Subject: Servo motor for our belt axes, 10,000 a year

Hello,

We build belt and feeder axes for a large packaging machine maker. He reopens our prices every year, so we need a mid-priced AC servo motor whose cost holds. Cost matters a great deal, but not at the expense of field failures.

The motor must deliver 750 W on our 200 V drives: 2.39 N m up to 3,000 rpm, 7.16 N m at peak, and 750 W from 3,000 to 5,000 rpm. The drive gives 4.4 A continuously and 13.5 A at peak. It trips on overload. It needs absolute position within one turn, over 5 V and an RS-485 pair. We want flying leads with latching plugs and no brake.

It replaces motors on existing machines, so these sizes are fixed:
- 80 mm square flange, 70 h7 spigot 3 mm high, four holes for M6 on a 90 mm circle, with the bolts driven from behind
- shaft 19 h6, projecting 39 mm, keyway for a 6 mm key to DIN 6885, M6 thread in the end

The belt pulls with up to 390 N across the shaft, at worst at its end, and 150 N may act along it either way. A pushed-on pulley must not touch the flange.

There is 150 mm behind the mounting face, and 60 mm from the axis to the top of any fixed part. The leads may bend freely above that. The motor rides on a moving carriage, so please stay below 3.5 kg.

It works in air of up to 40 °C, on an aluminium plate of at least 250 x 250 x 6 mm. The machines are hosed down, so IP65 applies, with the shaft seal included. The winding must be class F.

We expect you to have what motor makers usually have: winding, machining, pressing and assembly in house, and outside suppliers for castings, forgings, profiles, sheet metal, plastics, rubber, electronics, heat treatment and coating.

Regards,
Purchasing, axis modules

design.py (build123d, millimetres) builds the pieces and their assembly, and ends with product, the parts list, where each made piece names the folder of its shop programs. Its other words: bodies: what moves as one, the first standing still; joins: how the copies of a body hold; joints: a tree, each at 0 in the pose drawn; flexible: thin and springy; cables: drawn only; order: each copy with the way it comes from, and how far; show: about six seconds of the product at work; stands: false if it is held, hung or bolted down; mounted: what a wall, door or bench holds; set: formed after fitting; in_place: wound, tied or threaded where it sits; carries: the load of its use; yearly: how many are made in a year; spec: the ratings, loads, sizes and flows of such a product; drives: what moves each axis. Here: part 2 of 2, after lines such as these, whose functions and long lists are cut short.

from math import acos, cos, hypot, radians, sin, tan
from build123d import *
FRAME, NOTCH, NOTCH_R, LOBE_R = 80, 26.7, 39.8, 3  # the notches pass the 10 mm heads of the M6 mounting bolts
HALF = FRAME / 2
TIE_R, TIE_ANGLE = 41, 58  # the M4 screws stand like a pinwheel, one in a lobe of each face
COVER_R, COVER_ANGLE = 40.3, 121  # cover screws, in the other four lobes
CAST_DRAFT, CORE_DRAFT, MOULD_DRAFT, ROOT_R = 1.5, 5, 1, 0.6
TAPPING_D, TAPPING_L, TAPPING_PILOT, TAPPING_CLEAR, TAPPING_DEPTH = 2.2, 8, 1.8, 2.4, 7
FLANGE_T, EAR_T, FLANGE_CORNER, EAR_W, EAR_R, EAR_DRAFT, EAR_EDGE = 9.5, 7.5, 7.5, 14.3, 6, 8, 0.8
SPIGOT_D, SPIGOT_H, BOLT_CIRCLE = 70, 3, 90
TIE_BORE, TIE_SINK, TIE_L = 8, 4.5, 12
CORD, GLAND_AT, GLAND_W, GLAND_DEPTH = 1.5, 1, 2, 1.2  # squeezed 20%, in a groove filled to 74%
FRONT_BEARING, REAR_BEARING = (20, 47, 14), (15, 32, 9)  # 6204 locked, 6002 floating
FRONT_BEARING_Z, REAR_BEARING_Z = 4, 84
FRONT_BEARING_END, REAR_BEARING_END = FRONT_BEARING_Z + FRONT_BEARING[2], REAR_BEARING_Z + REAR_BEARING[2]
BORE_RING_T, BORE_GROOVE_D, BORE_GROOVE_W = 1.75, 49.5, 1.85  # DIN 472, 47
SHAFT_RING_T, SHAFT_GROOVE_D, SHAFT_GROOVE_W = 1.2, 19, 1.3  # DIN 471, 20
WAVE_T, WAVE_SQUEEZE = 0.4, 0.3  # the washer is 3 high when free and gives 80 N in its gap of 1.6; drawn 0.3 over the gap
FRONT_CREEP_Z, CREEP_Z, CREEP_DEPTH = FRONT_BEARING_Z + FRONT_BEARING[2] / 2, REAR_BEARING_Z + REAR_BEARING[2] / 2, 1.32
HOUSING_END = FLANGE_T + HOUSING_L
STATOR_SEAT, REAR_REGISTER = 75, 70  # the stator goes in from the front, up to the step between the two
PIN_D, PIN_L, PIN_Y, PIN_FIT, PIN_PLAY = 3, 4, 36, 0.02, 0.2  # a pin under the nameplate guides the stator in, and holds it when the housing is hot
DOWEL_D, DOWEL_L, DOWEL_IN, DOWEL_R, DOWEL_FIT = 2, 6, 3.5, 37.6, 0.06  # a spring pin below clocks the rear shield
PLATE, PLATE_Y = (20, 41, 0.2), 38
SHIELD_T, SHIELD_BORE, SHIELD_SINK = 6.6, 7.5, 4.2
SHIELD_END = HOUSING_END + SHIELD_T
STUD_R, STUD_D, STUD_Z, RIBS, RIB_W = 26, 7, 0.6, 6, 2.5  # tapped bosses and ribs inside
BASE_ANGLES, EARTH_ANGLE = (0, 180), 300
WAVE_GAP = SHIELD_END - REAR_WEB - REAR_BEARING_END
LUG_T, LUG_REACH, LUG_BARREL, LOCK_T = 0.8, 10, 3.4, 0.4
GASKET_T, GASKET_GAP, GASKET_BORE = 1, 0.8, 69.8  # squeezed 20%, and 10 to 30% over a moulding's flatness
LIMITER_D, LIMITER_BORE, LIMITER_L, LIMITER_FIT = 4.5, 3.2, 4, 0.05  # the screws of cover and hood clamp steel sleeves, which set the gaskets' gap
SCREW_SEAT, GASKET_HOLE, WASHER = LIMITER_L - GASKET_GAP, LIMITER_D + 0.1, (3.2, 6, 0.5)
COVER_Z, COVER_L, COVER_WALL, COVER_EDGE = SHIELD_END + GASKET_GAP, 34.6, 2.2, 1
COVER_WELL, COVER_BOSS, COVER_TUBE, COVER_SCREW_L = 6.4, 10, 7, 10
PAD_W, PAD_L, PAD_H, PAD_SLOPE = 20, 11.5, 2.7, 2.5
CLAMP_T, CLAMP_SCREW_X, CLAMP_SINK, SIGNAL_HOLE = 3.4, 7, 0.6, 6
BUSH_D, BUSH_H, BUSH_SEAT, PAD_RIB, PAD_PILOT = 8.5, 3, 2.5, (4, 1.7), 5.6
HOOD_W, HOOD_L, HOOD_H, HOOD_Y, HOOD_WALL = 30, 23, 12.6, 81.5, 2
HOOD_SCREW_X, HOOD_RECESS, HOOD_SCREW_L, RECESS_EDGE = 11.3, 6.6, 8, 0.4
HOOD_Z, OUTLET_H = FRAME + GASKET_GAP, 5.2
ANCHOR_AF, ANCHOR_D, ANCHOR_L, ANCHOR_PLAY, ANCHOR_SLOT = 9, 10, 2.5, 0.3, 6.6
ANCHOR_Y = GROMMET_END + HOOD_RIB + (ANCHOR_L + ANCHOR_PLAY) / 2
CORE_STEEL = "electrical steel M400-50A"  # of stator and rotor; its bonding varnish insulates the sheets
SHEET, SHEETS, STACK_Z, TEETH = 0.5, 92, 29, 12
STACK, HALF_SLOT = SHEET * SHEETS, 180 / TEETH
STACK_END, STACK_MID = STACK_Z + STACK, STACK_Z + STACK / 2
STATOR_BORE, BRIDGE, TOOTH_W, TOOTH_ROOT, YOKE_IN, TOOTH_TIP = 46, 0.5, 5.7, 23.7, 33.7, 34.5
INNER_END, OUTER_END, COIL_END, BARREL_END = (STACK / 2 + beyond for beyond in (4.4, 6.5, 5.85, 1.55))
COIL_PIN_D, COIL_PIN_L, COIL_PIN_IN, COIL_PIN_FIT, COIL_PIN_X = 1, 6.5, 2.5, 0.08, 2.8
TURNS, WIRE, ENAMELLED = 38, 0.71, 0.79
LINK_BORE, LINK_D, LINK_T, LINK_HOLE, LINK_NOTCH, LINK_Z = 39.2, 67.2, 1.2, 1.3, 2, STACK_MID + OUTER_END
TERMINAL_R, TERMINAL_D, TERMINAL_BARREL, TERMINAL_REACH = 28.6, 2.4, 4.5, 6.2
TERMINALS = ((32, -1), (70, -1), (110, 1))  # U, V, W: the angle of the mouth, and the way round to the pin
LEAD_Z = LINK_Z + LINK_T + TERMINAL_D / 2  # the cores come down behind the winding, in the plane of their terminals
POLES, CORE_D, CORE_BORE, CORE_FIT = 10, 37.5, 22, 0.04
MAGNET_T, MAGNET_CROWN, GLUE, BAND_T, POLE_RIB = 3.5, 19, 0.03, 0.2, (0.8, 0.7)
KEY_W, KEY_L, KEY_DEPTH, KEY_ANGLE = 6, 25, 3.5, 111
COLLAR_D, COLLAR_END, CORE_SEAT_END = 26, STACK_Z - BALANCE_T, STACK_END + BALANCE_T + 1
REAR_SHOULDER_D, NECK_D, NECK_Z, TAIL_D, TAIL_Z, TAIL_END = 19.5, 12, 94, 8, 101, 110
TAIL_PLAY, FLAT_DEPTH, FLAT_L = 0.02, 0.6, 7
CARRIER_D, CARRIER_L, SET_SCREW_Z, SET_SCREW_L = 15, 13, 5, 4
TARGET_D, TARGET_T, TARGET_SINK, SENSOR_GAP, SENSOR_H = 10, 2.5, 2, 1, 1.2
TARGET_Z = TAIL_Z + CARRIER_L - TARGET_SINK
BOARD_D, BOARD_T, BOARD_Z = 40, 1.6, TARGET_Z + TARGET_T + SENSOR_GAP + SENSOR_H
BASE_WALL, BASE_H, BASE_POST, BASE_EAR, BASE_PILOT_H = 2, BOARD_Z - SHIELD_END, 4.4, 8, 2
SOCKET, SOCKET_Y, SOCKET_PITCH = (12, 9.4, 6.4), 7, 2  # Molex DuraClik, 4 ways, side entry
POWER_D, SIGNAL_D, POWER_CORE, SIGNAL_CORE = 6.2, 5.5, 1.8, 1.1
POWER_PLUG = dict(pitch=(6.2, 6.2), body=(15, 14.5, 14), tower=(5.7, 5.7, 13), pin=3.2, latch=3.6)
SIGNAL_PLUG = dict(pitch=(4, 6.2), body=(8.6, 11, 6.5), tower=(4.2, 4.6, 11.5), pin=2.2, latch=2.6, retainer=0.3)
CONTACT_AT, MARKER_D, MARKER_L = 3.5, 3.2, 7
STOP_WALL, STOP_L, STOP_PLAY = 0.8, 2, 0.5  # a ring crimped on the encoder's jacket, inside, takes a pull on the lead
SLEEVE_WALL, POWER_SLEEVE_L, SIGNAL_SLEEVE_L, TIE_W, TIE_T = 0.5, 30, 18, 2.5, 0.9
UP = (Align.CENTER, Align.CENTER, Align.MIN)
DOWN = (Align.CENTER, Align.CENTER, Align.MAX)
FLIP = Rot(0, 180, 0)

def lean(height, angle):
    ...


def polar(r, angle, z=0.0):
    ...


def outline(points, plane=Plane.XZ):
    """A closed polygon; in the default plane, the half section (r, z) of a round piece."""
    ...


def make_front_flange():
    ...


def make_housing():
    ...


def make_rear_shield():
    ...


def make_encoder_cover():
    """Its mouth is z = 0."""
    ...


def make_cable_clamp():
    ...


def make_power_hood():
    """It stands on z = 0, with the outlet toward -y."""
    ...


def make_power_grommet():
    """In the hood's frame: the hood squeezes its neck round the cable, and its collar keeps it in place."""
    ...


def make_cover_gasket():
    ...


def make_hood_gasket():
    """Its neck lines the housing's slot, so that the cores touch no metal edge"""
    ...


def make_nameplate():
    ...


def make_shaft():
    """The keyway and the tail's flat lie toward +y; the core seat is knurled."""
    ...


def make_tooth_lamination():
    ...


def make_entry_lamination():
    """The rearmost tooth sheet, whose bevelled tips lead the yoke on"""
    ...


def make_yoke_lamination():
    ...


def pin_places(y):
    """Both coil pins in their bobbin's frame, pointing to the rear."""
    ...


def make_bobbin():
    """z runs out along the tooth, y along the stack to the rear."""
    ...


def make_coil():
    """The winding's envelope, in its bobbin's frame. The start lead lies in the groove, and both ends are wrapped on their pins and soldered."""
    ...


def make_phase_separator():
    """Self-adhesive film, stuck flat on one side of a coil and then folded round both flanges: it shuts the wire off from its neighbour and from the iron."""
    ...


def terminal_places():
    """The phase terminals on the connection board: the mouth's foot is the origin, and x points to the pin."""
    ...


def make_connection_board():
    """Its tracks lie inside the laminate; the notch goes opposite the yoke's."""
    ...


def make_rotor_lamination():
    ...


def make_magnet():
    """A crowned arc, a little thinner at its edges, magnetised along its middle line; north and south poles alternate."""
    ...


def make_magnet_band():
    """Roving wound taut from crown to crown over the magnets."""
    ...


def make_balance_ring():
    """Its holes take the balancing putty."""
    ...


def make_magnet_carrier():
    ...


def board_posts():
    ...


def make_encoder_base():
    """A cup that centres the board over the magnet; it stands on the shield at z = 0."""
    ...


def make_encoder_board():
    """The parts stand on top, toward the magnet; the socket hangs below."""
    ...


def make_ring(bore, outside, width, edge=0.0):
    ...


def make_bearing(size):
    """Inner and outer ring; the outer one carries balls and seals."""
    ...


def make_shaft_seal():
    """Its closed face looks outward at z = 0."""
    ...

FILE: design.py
def make_retaining_ring(groove_d, free_d, lug_r, thickness):
    """An open ring that sits on groove_d and reaches to free_d, with two lugs for the pliers."""
    with BuildPart() as ring:
        with BuildSketch():
            Circle(max(groove_d, free_d) / 2)
            with Locations(polar(lug_r, 90 - 260 / lug_r), polar(lug_r, 90 + 260 / lug_r)):
                Circle(abs(lug_r - groove_d / 2) - 0.1)
                Circle(1, mode=Mode.SUBTRACT)
            with BuildSketch(mode=Mode.SUBTRACT):
                Circle(min(groove_d, free_d) / 2)
                with Locations(polar(lug_r, 90 - 260 / lug_r), polar(lug_r, 90 + 260 / lug_r)):
                    Circle(abs(lug_r - groove_d / 2) - 0.1, mode=Mode.SUBTRACT)
            Rectangle(3, groove_d, align=(Align.CENTER, Align.MIN), mode=Mode.SUBTRACT)
        extrude(amount=thickness)
    return ring.part


def make_wave_washer():
    """Three waves, drawn a little higher than their gap."""
    rise = (WAVE_GAP + WAVE_SQUEEZE - WAVE_T) / 2
    edges = [Edge.make_spline([polar(r, a, rise * (1 + cos(radians(3 * a)))) for a in range(0, 360, 15)], periodic=True) for r in (13, REAR_BEARING[1] / 2 - 0.3)]
    with BuildPart() as washer:
        add(Solid.extrude(Face.make_surface_from_curves(*edges), (0, 0, WAVE_T)))
    return washer.part


def make_o_ring(bore):
    with BuildPart() as ring:
        Torus((bore + CORD) / 2, CORD / 2)
    return ring.part


def make_screw(d, length, head_d, head_h, key=0.0, point=0.12):
    """A socket cap screw with its key size, or a pan head with a cross recess."""
    edge = 0.1 * head_h if key else 0.45 * head_h
    with BuildPart() as screw:
        revolve(outline([(0, head_h), (head_d / 2, head_h), (head_d / 2, 0), (d / 2, 0), (d / 2, point * d - length),
                         (d / 2 - min(point, 0.4) * d, -length), (0, -length)]), Axis.Z)
        fillet(screw.edges().group_by(Axis.Z)[-1], edge)
        with BuildSketch(Plane.XY.offset(head_h)):
            if key:
                RegularPolygon(key / 2, 6, major_radius=False)
            else:
                Rectangle(head_d / 2, d / 4)
                Rectangle(d / 4, head_d / 2)
        extrude(amount=-0.55 * head_h, mode=Mode.SUBTRACT)
    return screw.part


def make_set_screw():
    with BuildPart() as screw:
        revolve(outline([(0, 0), (1.5, 0), (1.5, 0.36 - SET_SCREW_L), (1.15, -SET_SCREW_L), (0, -SET_SCREW_L)]), Axis.Z)
        with BuildSketch():
            RegularPolygon(1.5 / 2, 6, major_radius=False)
        extrude(amount=-1.5, mode=Mode.SUBTRACT)
    return screw.part


def make_earth_lug():
    with BuildPart() as lug:
        with BuildSketch():
            Circle(5.6 / 2)
            Rectangle(LUG_REACH, 2.4, align=(Align.MIN, Align.CENTER))
            Circle(3.2 / 2, mode=Mode.SUBTRACT)
        extrude(amount=LUG_T)
        with BuildSketch(Plane.YZ.offset(LUG_REACH)):
            with Locations((0, LUG_BARREL / 2)):
                Circle(LUG_BARREL / 2)
                Circle(POWER_CORE / 2, mode=Mode.SUBTRACT)
        extrude(amount=-5)
    return lug.part


def make_phase_terminal():
    """A crimp barrel that lies on z = 0 with its mouth at x = 0, and a pin that goes down through the board."""
    r = TERMINAL_D / 2
    with BuildPart() as terminal:
        with Locations(Plane((0, 0, r), z_dir=(1, 0, 0))):
            Cylinder(r, TERMINAL_BARREL, align=UP)
            Cylinder(POWER_CORE / 2, TERMINAL_BARREL, align=UP, mode=Mode.SUBTRACT)
        Box(TERMINAL_REACH + COIL_PIN_D, COIL_PIN_D + 0.4, r - POWER_CORE / 2 - 0.05, align=(Align.MIN, Align.CENTER, Align.MIN))
        with Locations((TERMINAL_REACH, 0)):
            Cylinder(COIL_PIN_D / 2, LINK_T + 0.3, align=DOWN)
    return terminal.part


def make_coil_pin():
    """Its knurled foot is pressed into the bobbin."""
    with BuildPart() as pin:
        add(make_ring(0, COIL_PIN_D, COIL_PIN_L, 0.2))
        with Locations((0, 0, 0.4)):
            Cylinder((COIL_PIN_D + COIL_PIN_FIT) / 2, COIL_PIN_IN - 0.4, align=UP)
    return pin.part


def make_slit_sleeve(bore, outside, length):
    """A spring pin, or a compression limiter."""
    with BuildPart() as sleeve:
        add(make_ring(bore, outside, length, 0.2))
        Box(0.2, outside, length, align=(Align.CENTER, Align.MIN, Align.MIN), mode=Mode.SUBTRACT)
    return sleeve.part


def make_anchor_ring():
    """As crimped, with two flats toward x."""
    with BuildPart() as ring:
        with BuildSketch():
            RegularPolygon(ANCHOR_AF / 2, 6, major_radius=False, rotation=30)
            Circle(ANCHOR_D / 2, mode=Mode.INTERSECT)
            Circle(POWER_D / 2, mode=Mode.SUBTRACT)
        extrude(amount=ANCHOR_L)
    return ring.part


def make_lock_washer():
    with BuildPart() as washer:
        with BuildSketch():
            Circle(6 / 2)
            Circle(3.2 / 2, mode=Mode.SUBTRACT)
            with PolarLocations(6 / 2, 6):
                Rectangle(1.2, 1.2, mode=Mode.SUBTRACT)
        extrude(amount=LOCK_T)
    return washer.part


def make_board_socket():
    """It stands on z = 0 and opens toward +y, with a slot for the plug's key."""
    w, l, h = SOCKET
    with BuildPart() as socket:
        Box(w, l, h, align=(Align.CENTER, Align.MIN, Align.MIN))
        with Locations((0, 2.5, 0.5)):
            Box(w - 1, l, h - 1, align=(Align.CENTER, Align.MIN, Align.MIN), mode=Mode.SUBTRACT)
            Box(4, l, h, align=(Align.CENTER, Align.MIN, Align.MIN), mode=Mode.SUBTRACT)
    return socket.part


def make_board_plug():
    """In the socket's frame."""
    w, l, h = SOCKET
    with BuildPart() as plug:
        with Locations((0, 2.5, 0.5)):
            Box(w - 0.96, l - 0.8, h - 1, align=(Align.CENTER, Align.MIN, Align.MIN))
            Box(3.8, l - 0.8, h - 0.5, align=(Align.CENTER, Align.MIN, Align.MIN))
        with Locations(Plane((0, l + 1.7, h / 2), x_dir=(1, 0, 0), z_dir=(0, 1, 0))), GridLocations(SOCKET_PITCH, 0, 4, 1):
            Hole(SIGNAL_CORE / 2 + 0.1, 2)
    return plug.part


def make_lead_plug(pitch, body, tower, pin, latch, retainer=0.0):
    """Four ways; the wires enter at z = 0, the towers mate toward +z, and the latch lies toward +y between two guards."""
    w, h, l = body
    side, tip = h / 2, l + tower[2] - 2
    with BuildPart() as plug:
        with BuildSketch():
            RectangleRounded(w, h, 0.8)
        extrude(amount=l)
        with BuildSketch(Plane.XY.offset(l)):
            with GridLocations(*pitch, 2, 2):
                RectangleRounded(*tower[:2], 0.6)
        extrude(amount=tower[2])
        arm = [(side, l - 0.5), (side, l - 2.5), (side + latch - 1, l - 2.5), (side + latch - 1, 0), (side + latch, 0), (side + latch, l / 2), (side + latch / 2 + 0.6, l),
               (side + 1.4, tip), (side + 0.2, tip - 1.5), (side + 0.2, tip - 2.5), (side + 0.7, tip - 2.5), (side + latch / 2 - 0.4, l - 0.5)]
        extrude(outline(arm, Plane.YZ), amount=w / 4, both=True)
        with BuildSketch():
            with GridLocations(0.75 * w, 0, 2, 1), Locations((0, side + latch / 2 - 0.5)):
                Rectangle(w / 8, latch + 1)
        extrude(amount=l * 0.7)
        if retainer:  # a band round the body, with a bar and two windows for the contacts' lances on each side
            with BuildSketch(Plane.XY.offset(1)):
                RectangleRounded(w + 2 * retainer, h, 0.8)
            extrude(amount=l - 1)
            with Locations((0, 0, 1)):
                Box(w + 4 * retainer, 1.2, l / 2, align=UP)
            with Locations((0, 0, l / 2)), GridLocations(w + 2 * retainer, pitch[1], 2, 2):
                Box(1.4, 0.8, 0.8, align=UP, mode=Mode.SUBTRACT)
        with GridLocations(*pitch, 2, 2):
            Hole(pin / 2)
            Box(pin + 1.2, pin + 1.2, 3, align=UP, mode=Mode.SUBTRACT)
    return plug.part


def make_cable_tie():
    """Round both leads, which lie side by side along x."""
    apart = (POWER_D + SIGNAL_D) / 2 + 0.2
    with BuildPart() as tie:
        with BuildSketch():
            SlotCenterToCenter(apart, POWER_D + 2 * TIE_T)
            SlotCenterToCenter(apart, POWER_D, mode=Mode.SUBTRACT)
        extrude(amount=TIE_W / 2, both=True)
        with Locations(Pos(-apart / 2, 0) * Rot(0, 0, 50) * Pos(POWER_D / -2 - 2.4, 0)):
            Box(4.4, 4.6, 4.6)
            with Locations((-1.5, 0, 0)):
                Box(3, 1.6, TIE_W + 0.2, mode=Mode.SUBTRACT)
    return tie.part


# Places. MOTOR turns the pieces' z into the product's y, with the axis half a frame above the floor.
MOTOR = Location(Plane((0, 0, HALF), x_dir=(-1, 0, 0), z_dir=(0, 1, 0)))
ROTOR = MOTOR * Rot(0, 0, KEY_ANGLE - 90)
HOOD = Pos(0, HOOD_Y, HOOD_Z)
CLAMP = Pos(0, COVER_Z + PAD_L / 2, FRAME + PAD_H)
POWER_STOP = HOOD * Pos(0, ANCHOR_Y - ANCHOR_L / 2, OUTLET_H) * Rot(-90, 0, 0)
SIGNAL_STOP = CLAMP * Pos(0, 0, -PAD_H - COVER_WALL - lean(PAD_L, MOULD_DRAFT) - STOP_PLAY) * FLIP
SOCKET_AT = MOTOR * Pos(0, SOCKET_Y, BOARD_Z + BOARD_T)
EARTH = MOTOR * Pos(polar(STUD_R, EARTH_ANGLE, HOUSING_END + STUD_Z)) * Rot(0, 0, EARTH_ANGLE + 80) * FLIP
ON_TEETH = [MOTOR * Location(Plane(polar(TOOTH_ROOT, a, STACK_MID), x_dir=polar(1, a + 90), z_dir=polar(1, a))) for a in range(0, 360, 360 // TEETH)]
COIL_SIDES = [tooth * Rot(0, 0, turn) for tooth in ON_TEETH for turn in (0, 180)]
MAGNET_AT = ROTOR * Pos(0, 0, STACK_Z + GLUE)
POLE_PLACES = [MAGNET_AT * Rot(0, 0, k * 360 / POLES) for k in range(POLES)]
TERMINAL_PLACES = [MOTOR * Pos(0, 0, LINK_Z + LINK_T) * place for place in terminal_places()]


def on_circle(r, count, start, z):
    return [MOTOR * Pos(polar(r, start + k * 360 / count, z)) for k in range(count)]


# The feet of the six limiters: four on the shield, two on the housing
LIMITER_PLACES = on_circle(COVER_R, 4, COVER_ANGLE, SHIELD_END) + [Pos(x, HOOD_Y, FRAME) for x in (-HOOD_SCREW_X, HOOD_SCREW_X)]


def point(place, x=0.0, y=0.0, z=0.0):
    return (place * Pos(x, y, z)).position


def heading(place, x=0.0, y=0.0, z=0.0):
    return point(place, x, y, z) - place.position


def frame_at(origin, along, across):
    """z points along, and x as nearly across as it can."""
    along, across = Vector(along).normalized(), Vector(across)
    return Location(Plane(origin, x_dir=across - along * across.dot(along), z_dir=along))


# The leads as they lie, from the outlets to the sleeves; both pass each tie side by side
POWER_WAY = [(-6, 51, 94), (-18, 32, 103), (-33, 23, 110), (-47, 23, 114), (-64, 28, 116), (-78, 38, 119), (-89, 49, 122), (-98, 66, 123), (-104, 88, 122),
             (-103, 117, 119), (-93, 141, 116), (-79, 156, 114), (-59, 172, 110), (-39, 184, 100), (-23, 190, 89), (0, 192, 72), (20, 190, 58), (48, 177, 40),
             (74, 151, 24), (93, 124, 14)]
SIGNAL_WAY = [(-2, 98, 94), (-5, 82, 101), (-14, 54, 107), (-24, 36, 110), (-35, 28.5, 112), (-47, 30, 116), (-61, 35, 120), (-75, 44, 126), (-87, 55, 130),
              (-97, 70, 130), (-99, 92, 127), (-92, 120, 121), (-84, 138, 118), (-75.5, 151, 114.5), (-61, 154, 113)]
TIED = ((2, 4), (11, 13))  # the points of the two ways that each tie binds
POWER_SLEEVE = frame_at(POWER_WAY[-1], (15, -26, -3), (0, 0, 1))
SIGNAL_SLEEVE = frame_at(SIGNAL_WAY[-1], (18, 3, -2), (0, 0, 1))
POWER_PLUG_AT = frame_at((121, 82, POWER_PLUG["body"][0] / 2), (12, -24, 0), (0, 0, 1))
SIGNAL_PLUG_AT = frame_at((-30, 159, 114.5), (16, 9, -0.5), (-7, 16, 0))


def tie_place(p, s):
    power, signal = Vector(POWER_WAY[p]), Vector(SIGNAL_WAY[s])
    return frame_at((power + signal) / 2, Vector(POWER_WAY[p + 1]) - Vector(POWER_WAY[p - 1]), signal - power)


def ways(place, plug):
    return [place * p * Pos(0, 0, CONTACT_AT) for p in GridLocations(*plug["pitch"], 2, 2)]


POWER_WAYS, SIGNAL_WAYS = ways(POWER_PLUG_AT, POWER_PLUG), ways(SIGNAL_PLUG_AT, SIGNAL_PLUG)

if __name__ == "__main__":
    tooth, yoke, core = make_tooth_lamination(), make_yoke_lamination(), make_rotor_lamination()
    bobbin, coil, separator = make_bobbin(), make_coil(), make_phase_separator()
    magnet, balance_ring, coil_pin, terminal = make_magnet(), make_balance_ring(), make_coil_pin(), make_phase_terminal()
    limiter, washer = make_slit_sleeve(LIMITER_BORE, LIMITER_D, LIMITER_L), make_ring(*WASHER)
    front_inner, front_outer = make_bearing(FRONT_BEARING)
    rear_inner, rear_outer = make_bearing(REAR_BEARING)
    tie_screw, cover_screw = make_screw(4, TIE_L, 7, 4, key=3), make_screw(3, COVER_SCREW_L, 5.5, 3, key=2.5)
    hood_screw, short_screw = make_screw(3, HOOD_SCREW_L, 5.6, 2.4), make_screw(3, 8, 5.6, 2.4)
    tapping_screw, cable_tie = make_screw(TAPPING_D, TAPPING_L, 4.2, 1.8, point=0.8), make_cable_tie()
    power_contact, signal_contact = make_ring(POWER_CORE, POWER_PLUG["pin"], 20), make_ring(SIGNAL_CORE, SIGNAL_PLUG["pin"], 12)
    marker = make_ring(POWER_CORE, MARKER_D, MARKER_L)
    gland = GLAND_AT + GLAND_W / 2
    squeezed = (GASKET_GAP - GASKET_T) / 2
    assembly = Compound(children=[
        MOTOR * Pos(0, 0, FLANGE_T) * make_housing(),  # Housing-1
        MOTOR * make_front_flange(),  # Front flange-1
        MOTOR * Pos(0, 0, HOUSING_END) * make_rear_shield(),  # Rear shield-1
        MOTOR * Pos(0, 0, COVER_Z) * make_encoder_cover(),  # Encoder cover-1
        MOTOR * Pos(0, 0, SHIELD_END + squeezed) * make_cover_gasket(),  # Cover gasket-1
        HOOD * make_power_hood(),  # Power hood-1
        Pos(0, HOOD_Y, FRAME + squeezed) * make_hood_gasket(),  # Hood gasket-1
        HOOD * make_power_grommet(),  # Power grommet-1
        CLAMP * make_cable_clamp(),  # Cable clamp-1
        CLAMP * Pos(0, 0, -BUSH_SEAT - (BUSH_H - BUSH_SEAT) / 2) * make_ring(SIGNAL_D, BUSH_D, BUSH_H),  # Encoder grommet-1
        POWER_STOP * make_anchor_ring(),  # Power stop ring-1
        SIGNAL_STOP * make_ring(SIGNAL_D, SIGNAL_D + 2 * STOP_WALL, STOP_L),  # Encoder stop ring-1
        Pos(0, PLATE_Y, FRAME) * make_nameplate(),  # Nameplate-1
        *[MOTOR * Pos(0, 0, STACK_Z + k * SHEET) * tooth for k in range(SHEETS - 1)],  # Tooth lamination
        MOTOR * Pos(0, 0, STACK_END - SHEET) * make_entry_lamination(),  # Entry lamination-1
        *[MOTOR * Pos(0, 0, STACK_Z + k * SHEET) * yoke for k in range(SHEETS)],  # Yoke lamination
        Pos(0, PIN_Y, FRAME - PIN_L) * make_ring(0, PIN_D, PIN_L, 0.3),  # Stator pin-1
        MOTOR * Pos(0, -DOWEL_R, HOUSING_END - DOWEL_IN) * make_slit_sleeve(DOWEL_D - 0.8, DOWEL_D + DOWEL_FIT, DOWEL_L),  # Shield pin-1
        *[place * bobbin for place in ON_TEETH],  # Bobbin
        *[place * coil for place in ON_TEETH],  # Coil
        *[place * pin * coil_pin for place in ON_TEETH for pin in pin_places(INNER_END - COIL_PIN_IN)],  # Coil pin
        *[place * separator for place in COIL_SIDES],  # Phase separator
        MOTOR * Pos(0, 0, LINK_Z) * make_connection_board(),  # Connection board-1
        *[place * terminal for place in TERMINAL_PLACES],  # Phase terminal
        ROTOR * make_shaft(),  # Shaft-1
        *[ROTOR * Pos(0, 0, STACK_Z + k * SHEET) * core for k in range(SHEETS)],  # Rotor lamination
        *[place * magnet for place in POLE_PLACES],  # Magnet
        MAGNET_AT * make_magnet_band(),  # Magnet band-1
        *[ROTOR * Pos(0, 0, z) * balance_ring for z in (COLLAR_END, STACK_END)],  # Balance ring
        ROTOR * Pos(0, 0, FRONT_BEARING_Z) * front_inner,  # Front bearing inner ring-1
        MOTOR * Pos(0, 0, FRONT_BEARING_Z) * front_outer,  # Front bearing outer ring-1
        ROTOR * Pos(0, 0, REAR_BEARING_Z) * rear_inner,  # Rear bearing inner ring-1
        MOTOR * Pos(0, 0, REAR_BEARING_Z) * rear_outer,  # Rear bearing outer ring-1
        MOTOR * Pos(0, 0, FRONT_BEARING_END) * make_retaining_ring(BORE_GROOVE_D, 42, 21.5, BORE_RING_T),  # Bore circlip-1
        ROTOR * Pos(0, 0, FRONT_BEARING_Z - SHAFT_RING_T) * make_retaining_ring(SHAFT_GROOVE_D, 24, 11.6, SHAFT_RING_T),  # Shaft circlip-1
        MOTOR * Pos(0, 0, REAR_BEARING_END - WAVE_SQUEEZE / 2) * make_wave_washer(),  # Wave washer-1
        MOTOR * Pos(0, 0, -SPIGOT_H) * make_shaft_seal(),  # Shaft seal-1
        MOTOR * Pos(0, 0, FLANGE_T + gland) * make_o_ring(STATOR_SEAT - 2 * CORD),  # Front O-ring-1
        MOTOR * Pos(0, 0, HOUSING_END - gland) * make_o_ring(REAR_REGISTER - 2 * CORD),  # Rear O-ring-1
        MOTOR * Pos(0, 0, CREEP_Z) * make_o_ring(REAR_BEARING[1] - 0.5),  # Creep O-ring-1
        MOTOR * Pos(0, 0, FRONT_CREEP_Z) * make_o_ring(FRONT_BEARING[1] - 0.5),  # Front creep O-ring-1
        *[place * FLIP * tie_screw for place in on_circle(TIE_R, 4, TIE_ANGLE, TIE_SINK)],  # Flange screw
        *[place * tie_screw for place in on_circle(TIE_R, 4, TIE_ANGLE, SHIELD_END - SHIELD_SINK)],  # Shield screw
        *[place * limiter for place in LIMITER_PLACES],  # Compression limiter
        *[place * Pos(0, 0, LIMITER_L) * washer for place in LIMITER_PLACES],  # Screw washer
        *[place * Pos(0, 0, LIMITER_L + WASHER[2]) * cover_screw for place in LIMITER_PLACES[:4]],  # Cover screw
        *[place * Pos(0, 0, LIMITER_L + WASHER[2]) * hood_screw for place in LIMITER_PLACES[4:]],  # Hood screw
        *[CLAMP * Pos(x, 0, CLAMP_T - CLAMP_SINK) * tapping_screw for x in (-CLAMP_SCREW_X, CLAMP_SCREW_X)],  # Clamp screw
        EARTH * make_earth_lug(),  # Earth lug-1
        EARTH * Pos(0, 0, LUG_T) * make_lock_washer(),  # Lock washer-1
        EARTH * Pos(0, 0, LUG_T + LOCK_T) * make_screw(3, 6, 5.6, 2.4),  # Earth screw-1
        ROTOR * Pos(0, 0, TAIL_Z) * make_magnet_carrier(),  # Magnet carrier-1
        ROTOR * Pos(0, TAIL_D / 2 - FLAT_DEPTH + SET_SCREW_L, TAIL_Z + SET_SCREW_Z) * Rot(-90, 0, 0) * make_set_screw(),  # Set screw-1
        ROTOR * Pos(0, 0, TARGET_Z) * make_ring(0, TARGET_D, TARGET_T, 0.2),  # Encoder magnet-1
        MOTOR * Pos(0, 0, SHIELD_END) * make_encoder_base(),  # Encoder base-1

        *[place * short_screw for place in on_circle(STUD_R, 2, BASE_ANGLES[0], SHIELD_END + BASE_WALL)],  # Base screw
        MOTOR * Pos(0, 0, BOARD_Z + BOARD_T) * FLIP * make_encoder_board(),  # Encoder board-1
        *[MOTOR * post * Pos(0, 0, BOARD_Z + BOARD_T) * tapping_screw for post in board_posts()],  # Board screw
        SOCKET_AT * make_board_socket(),  # Board socket-1
        SOCKET_AT * make_board_plug(),  # Board plug-1
        POWER_PLUG_AT * make_lead_plug(**POWER_PLUG),  # Power plug-1
        SIGNAL_PLUG_AT * make_lead_plug(**SIGNAL_PLUG),  # Encoder plug-1
        *[place * power_contact for place in POWER_WAYS],  # Power contact
        *[place * signal_contact for place in SIGNAL_WAYS],  # Encoder contact
        *[place * Pos(0, 0, -CONTACT_AT - MARKER_L - 1.5) * marker for place in POWER_WAYS[1:]],  # Core marker
        POWER_SLEEVE * make_ring(POWER_D, POWER_D + 4 * SLEEVE_WALL, POWER_SLEEVE_L, 0.4),  # Power sleeve-1
        SIGNAL_SLEEVE * make_ring(SIGNAL_D, SIGNAL_D + 2 * SLEEVE_WALL, SIGNAL_SLEEVE_L, 0.2),  # Encoder sleeve-1
        *[tie_place(*pair) * cable_tie for pair in TIED],  # Cable tie
    ])


def cable(d, finish, points, first=(), straight=None):
    """A smooth run through the points; first are its headings at the first of them, and straight is the leg that lies in a bore."""
    points = [Vector(p) for p in points]
    legs = [(b - a).normalized() for a, b in zip(points, points[1:])]
    headings = [legs[0], *(a + b for a, b in zip(legs, legs[1:])), legs[-1]]
    headings[:len(first)] = map(Vector, first)
    if straight is not None:
        k = straight % len(legs)
        headings[k] = headings[k + 1] = legs[k]
    through = [["frame", [round(v, 2) for v in p], [round(v, 3) for v in h.normalized()]] for p, h in zip(points, headings)]
    return {"d": d, "finish": finish, "through": through}


def inside(r, angle, z):
    return point(MOTOR, *polar(r, angle, z))


def pigtails(d, colours, sleeve, length, contacts, straight):
    """The cores from a jacket's end to the plug's contacts, which they enter by a straight run."""
    end, out = point(sleeve, z=length), heading(sleeve, z=1)
    middle = sum((c.position for c in contacts), Vector()) / len(contacts)
    return [cable(d, colour, [end + (c.position - middle).normalized() * 0.75 * d, point(c, z=-straight - 0.5), point(c, z=-straight), point(c, z=2)], [out])
            for colour, c in zip(colours, contacts)]


POWER_START, SIGNAL_START = point(POWER_STOP, z=ANCHOR_L), point(SIGNAL_STOP, z=STOP_L)
CORE_PITCH, CORE_BEND, OUTER_LANE, LOOP_R = POWER_CORE + 0.1, 6, 31.5, 27
RED, BLACK, BLUE, GREEN = (f"{colour} rubber" for colour in ("#c02028", "#18181a", "#1850d0", "#1e5a40"))
GREEN_YELLOW = "#e0c018 green-yellow rubber"
SIGNAL_COLOURS = (RED, BLACK, BLUE, GREEN)  # 5 V, 0 V, data +, data -, on the board socket's pins 1 to 4


def power_core(colour, side, outer, onward):
    """Two bends of over three diameters: from the jacket down through the neck, where the four cores stand in a row,
    and out to one side, where the core lies flat on the connection board in the outer or the inner lane."""
    half = CORE_PITCH / 2
    x, lane, level = (3 * half, OUTER_LANE, -half) if outer else (half, TERMINAL_R, half)
    first, reach, top = LEAD_Z - POWER_START.Y, 3 * half + CORE_BEND, POWER_START.Z - HALF + level
    second = reach - x
    turn = acos(reach / (lane + second))
    down = [((half + (x - half) * sin(t), top - first * (1 - cos(t)), POWER_START.Y + first * sin(t)), ((x - half) / first * cos(t), -sin(t), cos(t)))
            for t in map(radians, (0, 30, 60, 90))]
    out = [((reach - second * cos(t), (lane + second) * sin(turn) - second * sin(t), LEAD_Z), (sin(t), -cos(t), 0)) for t in (0, turn / 2, turn)]
    way = [point(MOTOR, side * p[0], *p[1:]) for p, _ in down + out]
    return cable(POWER_CORE, colour, way + onward, [heading(MOTOR, side * h[0], *h[1:]) for _, h in down + out], straight=-1)


def into_barrel(place, mouth, depth, height):
    return [point(place, x, 0, height) for x in (mouth, mouth + depth)]


def power_cores():
    """The earth core goes half way round, so that the shield can lie beside the housing while its lug is screwed on."""
    u, v, w = (into_barrel(place, 0, TERMINAL_BARREL - 1, TERMINAL_D / 2) for place in TERMINAL_PLACES)
    rise = HOUSING_END + STUD_Z - LUG_BARREL / 2 - LEAD_Z
    earth = [inside(OUTER_LANE, a, LEAD_Z) for a in (115, 130, 145)]
    earth += [inside(OUTER_LANE - 0.6 * n, 145 + 15 * n, LEAD_Z + rise * n / 8) for n in range(1, 8)]
    return [power_core(RED, 1, True, [inside(OUTER_LANE, a, LEAD_Z) for a in (66, 56)] + u), power_core(BLACK, 1, False, v), power_core(BLUE, -1, False, w),
            power_core(GREEN_YELLOW, -1, True, earth + into_barrel(EARTH, LUG_REACH + 1, -4, LUG_BARREL / 2))]


def signal_core(k, colour):
    """One turn round the encoder base gives the slack to lift the cover off and pull the plug."""
    x, mouth = (k - 1.5) * SOCKET_PITCH, point(SOCKET_AT, 0, SOCKET[1] + 1.7, SOCKET[2] / 2)
    r, angles = LOOP_R + 0.6 * x, range(120, 420, 30)
    rise = (mouth.Y - SIGNAL_START.Y) / (len(angles) - 1)
    loop = [inside(r, a, SIGNAL_START.Y + n * rise) for n, a in enumerate(angles)]
    way = [SIGNAL_START + (x / 2, 0, 0), *loop, inside(r + 3, 72, mouth.Y), mouth + (x, 0, 1), mouth + (x, 0, -2)]
    return cable(SIGNAL_CORE, colour, way, [(0, 0, -1)], straight=-1)


# Supply, all from the servo drive, which is fused, limits the current, trips on overload and cuts the phases on an emergency stop:
#   U, V, W  200 V, 4.4 A rated, 13.5 A peak: power plug (15 A), 4 x 0.75 mm2 insulated for 150 C, phase terminals, connection board, coil pins, coils, star point on the board
#   earth    power plug, fourth core, ring lug on the rear shield; bare registers and the M4 screws bond housing, stator and flange to it
#   5 V      0.1 A, and one RS-485 pair: encoder plug, 2 twisted pairs of 0.2 mm2 insulated for 125 C, board plug, encoder board (3.3 V made on the board)
cables = [
    *power_cores(),
    *[signal_core(k, colour) for k, colour in enumerate(SIGNAL_COLOURS)],
    cable(POWER_D, "#2a2a2e rubber", [POWER_START, point(HOOD, 0, -HOOD_L / 2, OUTLET_H), *POWER_WAY, point(POWER_SLEEVE, z=POWER_SLEEVE_L)], straight=0),
    cable(SIGNAL_D, "#3a3a3c rubber", [SIGNAL_START, point(CLAMP, z=CLAMP_T), *SIGNAL_WAY, point(SIGNAL_SLEEVE, z=SIGNAL_SLEEVE_L)], straight=0),
    *pigtails(POWER_CORE, (GREEN_YELLOW, RED, BLACK, BLUE), POWER_SLEEVE, POWER_SLEEVE_L, POWER_WAYS, CONTACT_AT + MARKER_L + 1.5),
    *pigtails(SIGNAL_CORE, (RED, BLUE, BLACK, GREEN), SIGNAL_SLEEVE, SIGNAL_SLEEVE_L, SIGNAL_WAYS, CONTACT_AT),
]


def copies(name, count):
    return [f"{name}-{k + 1}" for k in range(count)]


def put(names, way, travel):
    return {"put": [names] if isinstance(names, str) else names, "from": [round(v, 4) for v in way], "travel": travel}


def stack(names):
    return [{"put": [names[0]]}, *[put(name, REAR, 2) for name in names[1:]]]


def bonded(names):
    return [[a, b, "glue"] for a, b in zip(names, names[1:])]


FRONT, REAR, TOP, BELOW = (0, -1, 0), (0, 1, 0), (0, 0, 1), (0, 0, -1)
TOOTH_STACK = [*copies("Tooth lamination", SHEETS - 1), "Entry lamination-1"]
YOKE_STACK, CORE_STACK = copies("Yoke lamination", SHEETS), copies("Rotor lamination", SHEETS)
BOBBINS, COILS, COIL_PINS, SEPARATORS = copies("Bobbin", TEETH), copies("Coil", TEETH), copies("Coil pin", 2 * TEETH), copies("Phase separator", 2 * TEETH)
MAGNETS, PHASE_TERMINALS = copies("Magnet", POLES), copies("Phase terminal", len(TERMINALS))
LIMITERS, WASHERS = copies("Compression limiter", len(LIMITER_PLACES)), copies("Screw washer", len(LIMITER_PLACES))

product = {
    "name": "AC servo motor 750 W, 80 mm flange",
    "yearly": 10000,
    "pieces": {
        "Housing": {"folder": "housing", "material": "aluminium 6063-T6", "finish": "#1a1b1e anodised"},
        "Front flange": {"folder": "front_flange", "material": "aluminium A380", "finish": "aluminium", "inside": "black paint"},  # painted black but for its turned faces
        "Rear shield": {"folder": "rear_shield", "material": "aluminium A380", "finish": "black paint"},
        "Encoder cover": {"folder": "encoder_cover", "material": "PA6-GF30", "finish": "#303032 plastic"},
        "Cover gasket": {"folder": "cover_gasket", "material": "rubber VMQ", "finish": "black rubber"},
        "Power hood": {"folder": "power_hood", "material": "PA6-GF30 V0", "finish": "#262628 plastic"},
        "Hood gasket": {"folder": "hood_gasket", "material": "rubber VMQ", "finish": "black rubber"},
        "Power grommet": {"folder": "power_grommet", "material": "rubber VMQ", "finish": "black rubber"},
        "Cable clamp": {"folder": "cable_clamp", "material": "PA6-GF30", "finish": "#303032 plastic"},
        "Nameplate": {"folder": "nameplate", "material": "PET", "finish": "white plastic"},  # printed with the ratings and the hot-surface sign
        "Tooth lamination": {"folder": "tooth_lamination", "material": CORE_STEEL, "finish": "steel"},
        "Entry lamination": {"folder": "entry_lamination", "material": CORE_STEEL, "finish": "steel"},
        "Yoke lamination": {"folder": "yoke_lamination", "material": CORE_STEEL, "finish": "steel"},
        "Rotor lamination": {"folder": "rotor_lamination", "material": CORE_STEEL, "finish": "steel"},
        "Bobbin": {"folder": "bobbin", "material": "PPS-GF30", "finish": "#e8e2d0 plastic"},
        "Phase separator": {"folder": "phase_separator", "material": "PET", "finish": "#f0ead8 plastic", "set": True},  # a class F laminate of aramid paper and PET
        "Connection board": {"folder": "connection_board", "material": "FR5 (FR4 for 155 C)", "finish": "green plastic"},
        "Shaft": {"folder": "shaft", "material": "steel C45", "finish": "blackened steel"},
        "Balance ring": {"folder": "balance_ring", "material": "brass C260", "finish": "brass"},
        "Magnet carrier": {"folder": "magnet_carrier", "material": "brass C360", "finish": "brass"},
        "Encoder base": {"folder": "encoder_base", "material": "PBT-GF30", "finish": "black plastic"},
        "Encoder board": {"folder": "encoder_board", "material": "FR4", "finish": "green plastic"},
        "Coil": {"bought": f"enamelled copper winding wire {WIRE} mm grade 2 class H, {TURNS} turns", "material": "copper", "finish": "copper", "grams": 16.5},
        "Coil pin": {"bought": f"knurled terminal pin {COIL_PIN_D} x {COIL_PIN_L}, tinned", "material": "brass C260", "finish": "tin", "grams": 0.04},
        "Phase terminal": {"bought": "right-angle board-in crimp terminal for 0.75 mm2, 15 A, tinned", "material": "brass C260", "finish": "tin", "grams": 0.1},
        "Magnet": {"bought": "NdFeB N45SH arc magnet, nickel plated", "material": "steel", "finish": "nickel", "grams": 13.8},
        "Magnet band": {"bought": "aramid cord, laid in epoxy", "material": "aramid cord", "finish": "#d8b840 plastic", "flexible": True, "grams": 1.7},  # stiff once cured
        "Encoder magnet": {"bought": "MAGNET 10x2.5"},  # grade SH, magnetised across its diameter
        "Front bearing inner ring": {"bought": "BEARING 6204", "grams": 30},
        "Front bearing outer ring": {"bought": "BEARING 6204", "grams": 76},
        "Rear bearing inner ring": {"bought": "BEARING 6002", "grams": 9},
        "Rear bearing outer ring": {"bought": "BEARING 6002", "grams": 21},
        "Stator pin": {"bought": f"ISO2338 {PIN_D}x{PIN_L}"},
        "Shield pin": {"bought": f"ISO 8752 spring pin {DOWEL_D} x {DOWEL_L}", "material": "spring steel", "finish": "blackened steel", "grams": 0.1},
        "Compression limiter": {"bought": f"split compression limiter for M3, {LIMITER_D} x {LIMITER_L}", "material": "spring steel", "finish": "zinc steel", "grams": 0.2},
        "Screw washer": {"bought": "ISO 7092 washer M3, captive on its screw", "material": "mild steel S235", "finish": "blackened steel", "grams": 0.08},
        "Bore circlip": {"bought": "DIN 472 circlip 47 x 1.75", "material": "spring steel", "finish": "blackened steel", "flexible": True, "grams": 7},
        "Shaft circlip": {"bought": "DIN 471 circlip 20 x 1.2", "material": "spring steel", "finish": "blackened steel", "flexible": True, "grams": 1.5},
        "Wave washer": {"bought": "wave spring washer 26 x 31.4 x 0.4, 80 N at 1.6 high", "material": "spring steel", "finish": "blackened steel", "flexible": True, "grams": 1},
        "Shaft seal": {"bought": "radial shaft seal 20 x 35 x 5 FKM", "material": "rubber FKM", "finish": "#303034 rubber", "grams": 6},
        # all O-rings are fluororubber, FKM, like the shaft seal and the seals of both bearings
        "Front O-ring": {"bought": "ORING 72x1.5"},
        "Rear O-ring": {"bought": "ORING 67x1.5"},
        "Creep O-ring": {"bought": "ORING 31.5x1.5"},
        "Front creep O-ring": {"bought": "ORING 46.5x1.5"},
        "Encoder grommet": {"bought": "cable sealing ring 5.5 x 8.5 x 3, VMQ", "material": "rubber VMQ", "finish": "black rubber", "grams": 0.1},
        "Power stop ring": {"bought": f"crimp ring for a {POWER_D} mm cable, crimped to a hexagon", "material": "brass C260", "finish": "brass", "grams": 0.8},
        "Encoder stop ring": {"bought": f"crimp ring for a {SIGNAL_D} mm cable", "material": "brass C260", "finish": "brass", "grams": 0.3},
        # the machine screws and the set screw go in with medium thread locker; the earth screw has its toothed washer instead
        "Flange screw": {"bought": "ISO4762 M4x12", "finish": "blackened steel"},
        "Shield screw": {"bought": "ISO4762 M4x12", "finish": "blackened steel"},
        "Cover screw": {"bought": "ISO4762 M3x10", "finish": "blackened steel"},
        "Hood screw": {"bought": "ISO7045 M3x8", "finish": "blackened steel"},
        "Clamp screw": {"bought": "TAPPING 2.2x8", "finish": "blackened steel"},
        "Board screw": {"bought": "TAPPING 2.2x8"},
        "Base screw": {"bought": "ISO7045 M3x8"},
        "Earth screw": {"bought": "ISO7045 M3x6"},
        "Set screw": {"bought": f"ISO4026 M3x{SET_SCREW_L}"},
        "Earth lug": {"bought": "ring terminal M3 for 0.75 mm2, tinned", "material": "copper", "finish": "tin", "grams": 0.4},
        "Lock washer": {"bought": "DIN 6797 A toothed lock washer M3", "material": "spring steel", "finish": "zinc steel", "grams": 0.05},
        "Board socket": {"bought": "Molex DuraClik 502352-0400 socket, 4 ways, 125 C", "material": "PA6", "finish": "white plastic", "grams": 0.5},
        "Board plug": {"bought": "Molex DuraClik 560123-0400 plug with contacts, 125 C", "material": "PBT-GF30", "finish": "white plastic", "grams": 0.5},
        "Power plug": {"bought": "latching plug housing, 4 ways at 6.2 mm, 600 V 15 A", "material": "PA6", "finish": "#f0ece4 plastic", "grams": 3.5},
        "Encoder plug": {"bought": "latching signal plug housing, 4 ways", "material": "PBT-GF30", "finish": "#4048b0 plastic", "grams": 1.8},
        "Power contact": {"bought": "crimp socket contact 15 A, tinned", "material": "brass C260", "finish": "tin", "grams": 0.5},
        "Encoder contact": {"bought": "crimp socket contact 3 A, tinned", "material": "brass C260", "finish": "tin", "grams": 0.2},
        "Core marker": {"bought": "marker sleeve for 0.75 mm2 wire", "material": "rubber", "finish": "#e8e2d6 plastic", "grams": 0.04},
        "Power sleeve": {"bought": "heat-shrink sleeve 12 mm, adhesive lined", "material": "rubber", "finish": "#2c2c2e rubber", "grams": 0.8},
        "Encoder sleeve": {"bought": "heat-shrink sleeve 8 mm", "material": "rubber", "finish": "#3a3a3c rubber", "grams": 0.2},
        "Cable tie": {"bought": "cable tie 2.5 mm, cut off", "material": "PA6", "finish": "black plastic", "flexible": True, "grams": 0.2},
    },
    "bodies": {
        "frame": ["Housing-1"],
        "rotor": ["Shaft-1", *CORE_STACK, *MAGNETS, "Magnet band-1", *copies("Balance ring", 2), "Front bearing inner ring-1",
                  "Rear bearing inner ring-1", "Shaft circlip-1", "Magnet carrier-1", "Set screw-1", "Encoder magnet-1"],
    },
    "joins": [
        # the glue of the stacks is the sheets' baked bonding varnish, that of the balance rings epoxy, and that of the windings their impregnating resin
        *bonded(TOOTH_STACK), *bonded(YOKE_STACK), *bonded(["Balance ring-1", *CORE_STACK, "Balance ring-2"]),
        *[[tooth, yoke, "press"] for tooth, yoke in zip(TOOTH_STACK[:-1], YOKE_STACK)],
        *[[yoke, "Housing-1", "press"] for yoke in YOKE_STACK],  # shrunk into the warmed housing
        *[[coil, bobbin, "glue"] for coil, bobbin in zip(COILS, BOBBINS)],
        *[[separator, BOBBINS[k // 2], "glue"] for k, separator in enumerate(SEPARATORS)],
        *[[pin, BOBBINS[k // 2], "press"] for k, pin in enumerate(COIL_PINS)],
        *[[pin, COILS[k // 2], "solder"] for k, pin in enumerate(COIL_PINS)],
        *[[pin, "Connection board-1", "solder"] for pin in COIL_PINS + PHASE_TERMINALS],
        *[[sheet, "Shaft-1", "press"] for sheet in CORE_STACK + copies("Balance ring", 2)],  # all on the knurl
        *[[bobbin, TOOTH_STACK[SHEETS // 2], "glue"] for bobbin in BOBBINS],
        *[[magnet, other, "glue"] for magnet in MAGNETS for other in ("Balance ring-1", "Magnet band-1")],
        ["Front bearing inner ring-1", "Shaft-1", "press"], ["Rear bearing inner ring-1", "Shaft-1", "press"],
        ["Front bearing outer ring-1", "Front flange-1", "press"], ["Shaft seal-1", "Front flange-1", "press"],
        ["Bore circlip-1", "Front flange-1", "snap"], ["Shaft circlip-1", "Shaft-1", "snap"],
        ["Encoder magnet-1", "Magnet carrier-1", "glue"], ["Nameplate-1", "Housing-1", "glue"],
        *[[limiter, "Encoder cover-1", "press"] for limiter in LIMITERS[:4]], *[[limiter, "Power hood-1", "press"] for limiter in LIMITERS[4:]],
        ["Stator pin-1", "Housing-1", "press"], ["Shield pin-1", "Housing-1", "press"], ["Board socket-1", "Encoder board-1", "solder"],
        ["Creep O-ring-1", "Rear bearing outer ring-1", "press"],  # it grips against turning, and lets the ring slide with the heat
        # the board plug holds by its latch and the contacts by their lances
        ["Board plug-1", "Board socket-1", "press"],
        *[[contact, f"{lead} plug-1", "press"] for lead in ("Power", "Encoder") for contact in copies(f"{lead} contact", 4)],
    ],
    "joints": [{"name": "shaft", "type": "hinge", "on": "frame", "moves": "rotor", "at": [0, 0, HALF], "axis": FRONT}],
    "drives": [{"joint": "shaft", "by": [TOOTH_STACK[SHEETS // 4], "Magnet-1"], "rated": 2.39, "peak": 7.16, "speed": 5000 * 6, "brake": False}],
    "cables": cables,
    "order": [
        {"group": "teeth", "steps": stack(TOOTH_STACK)},
        {"group": "yoke", "steps": stack(YOKE_STACK)},
        *[{"group": f"pole {k + 1}", "steps": [
            {"put": [BOBBINS[k]]}, put(COIL_PINS[2 * k:2 * k + 2], REAR, 5), {"put": [COILS[k]], "in_place": "wound"},
            *[put(SEPARATORS[n], heading(COIL_SIDES[n] * Rot(0, HALF_SLOT, 0), x=1), 6) for n in (2 * k, 2 * k + 1)]]} for k in range(TEETH)],
        # the teeth stand on an anvil with room for the coil heads; the yoke is pressed down to the same anvil, and so lies flush
        {"group": "stator", "steps": [
            {"put": ["@teeth"]},
            *[put(f"@pole {k + 1}", heading(place, z=1), 15) for k, place in enumerate(ON_TEETH)],
            put("@yoke", REAR, 60), put("Connection board-1", REAR, 5)]},
        {"group": "core", "steps": stack(CORE_STACK)},
        {"group": "wheel", "steps": [
            {"put": ["Shaft-1"]}, put("Balance ring-1", REAR, 85), put("@core", REAR, 85), put("Balance ring-2", REAR, 40),
            *[put(name, heading(place, x=1), 8) for name, place in zip(MAGNETS, POLE_PLACES)],
            {"put": ["Magnet band-1"], "in_place": "wound"},
            put(["Rear bearing inner ring-1", "Rear bearing outer ring-1"], REAR, 35)]},
        {"group": "front end", "steps": [
            {"put": ["Front flange-1"]}, put("Front creep O-ring-1", REAR, 15), put(["Front bearing inner ring-1", "Front bearing outer ring-1"], REAR, 25),
            put("Bore circlip-1", REAR, 10), put("Front O-ring-1", REAR, 15), put("@wheel", REAR, 70), put("Shaft circlip-1", FRONT, 50)]},
        {"group": "hood", "steps": [
            {"put": ["Power hood-1"]}, put(LIMITERS[4:], BELOW, 6), put("Power grommet-1", BELOW, 15), put("Power stop ring-1", BELOW, 15)]},
        {"group": "cover", "steps": [{"put": ["Encoder cover-1"]}, put(LIMITERS[:4], FRONT, 6), {"put": ["Encoder stop ring-1"], "in_place": "threaded"}]},
        {"group": "board", "steps": [{"put": ["Encoder board-1"]}, put("Board socket-1", REAR, 8)]},
        {"group": "carrier", "steps": [{"put": ["Magnet carrier-1"]}, put("Encoder magnet-1", REAR, 6)]},
        *[{"group": f"{lead.lower()} plug", "steps": [{"put": [f"{lead} plug-1"]}, put(copies(f"{lead} contact", 4), heading(place, z=-1), 28)]}
          for lead, place in (("Power", POWER_PLUG_AT), ("Encoder", SIGNAL_PLUG_AT))],
        {"put": ["Housing-1"]},
        put("Stator pin-1", TOP, 8), put("Shield pin-1", REAR, 8), put("@stator", FRONT, 80),
        # the power lead comes with its terminals and lug crimped on; they pass the neck one by one, and are connected while the rear is open
        put("Hood gasket-1", TOP, 8), put("@hood", TOP, 10), put(PHASE_TERMINALS, REAR, 12),
        {"group": "rear end", "steps": [
            {"put": ["Rear shield-1"]}, put("Rear O-ring-1", FRONT, 12), put("Wave washer-1", FRONT, 18), put("Creep O-ring-1", FRONT, 12),
            put("Earth lug-1", FRONT, 15), put("Lock washer-1", FRONT, 15), put("Earth screw-1", FRONT, 20)]},
        put("@rear end", REAR, 15), put(copies("Shield screw", 4), REAR, 20), put(WASHERS[4:], TOP, 12), put(copies("Hood screw", 2), TOP, 22),
        put("@front end", FRONT, 115), put(copies("Flange screw", 4), FRONT, 20),
        put("Shaft seal-1", FRONT, 48),
        put("@carrier", REAR, 15), put("Set screw-1", heading(ROTOR, y=1), 8),
        put("Encoder base-1", REAR, 25), put(copies("Base screw", 2), REAR, 30),
        put("@board", REAR, 10), put(copies("Board screw", 3), REAR, 15), put("Board plug-1", TOP, 8),
        put("Cover gasket-1", REAR, 30), put("@cover", REAR, 35), put(WASHERS[:4], REAR, 35), put(copies("Cover screw", 4), REAR, 45),
        put("Encoder grommet-1", TOP, 6), put("Cable clamp-1", TOP, 6), put(copies("Clamp screw", 2), TOP, 12),
        {"put": ["Power sleeve-1"], "in_place": "threaded"}, {"put": ["Encoder sleeve-1"], "in_place": "threaded"},
        {"put": copies("Core marker", len(TERMINALS)), "in_place": "threaded"},
        put("@power plug", heading(POWER_PLUG_AT, z=1), 10), put("@encoder plug", heading(SIGNAL_PLUG_AT, z=1), 10),
        {"put": copies("Cable tie", 2), "in_place": "tied"},
        put("Nameplate-1", TOP, 3),
    ],
    "show": [{"move": {"shaft": 90}, "seconds": 0.8}, {"move": {"shaft": 180}, "seconds": 0.8}, {"move": {"shaft": -180}, "seconds": 1.4},
             {"move": {"shaft": 1080}, "seconds": 3, "steady": True}],
    "stands": False,
    "mounted": ["Front flange-1"],
    "carries": [{"on": ["Shaft-1"], "newtons": 390}, {"on": ["Shaft-1"], "newtons": 150, "way": REAR}],
    "spec": {
        "grams": 2750,
        "volts": 200, "watts": 750, "ip": 65,
        "mates": [["Front flange-1", f"PCD {BOLT_CIRCLE}"], ["Shaft-1", "M6"]],
        "loads": [{"joint": "shaft", "newton_metres": 7.16}],
    },
}
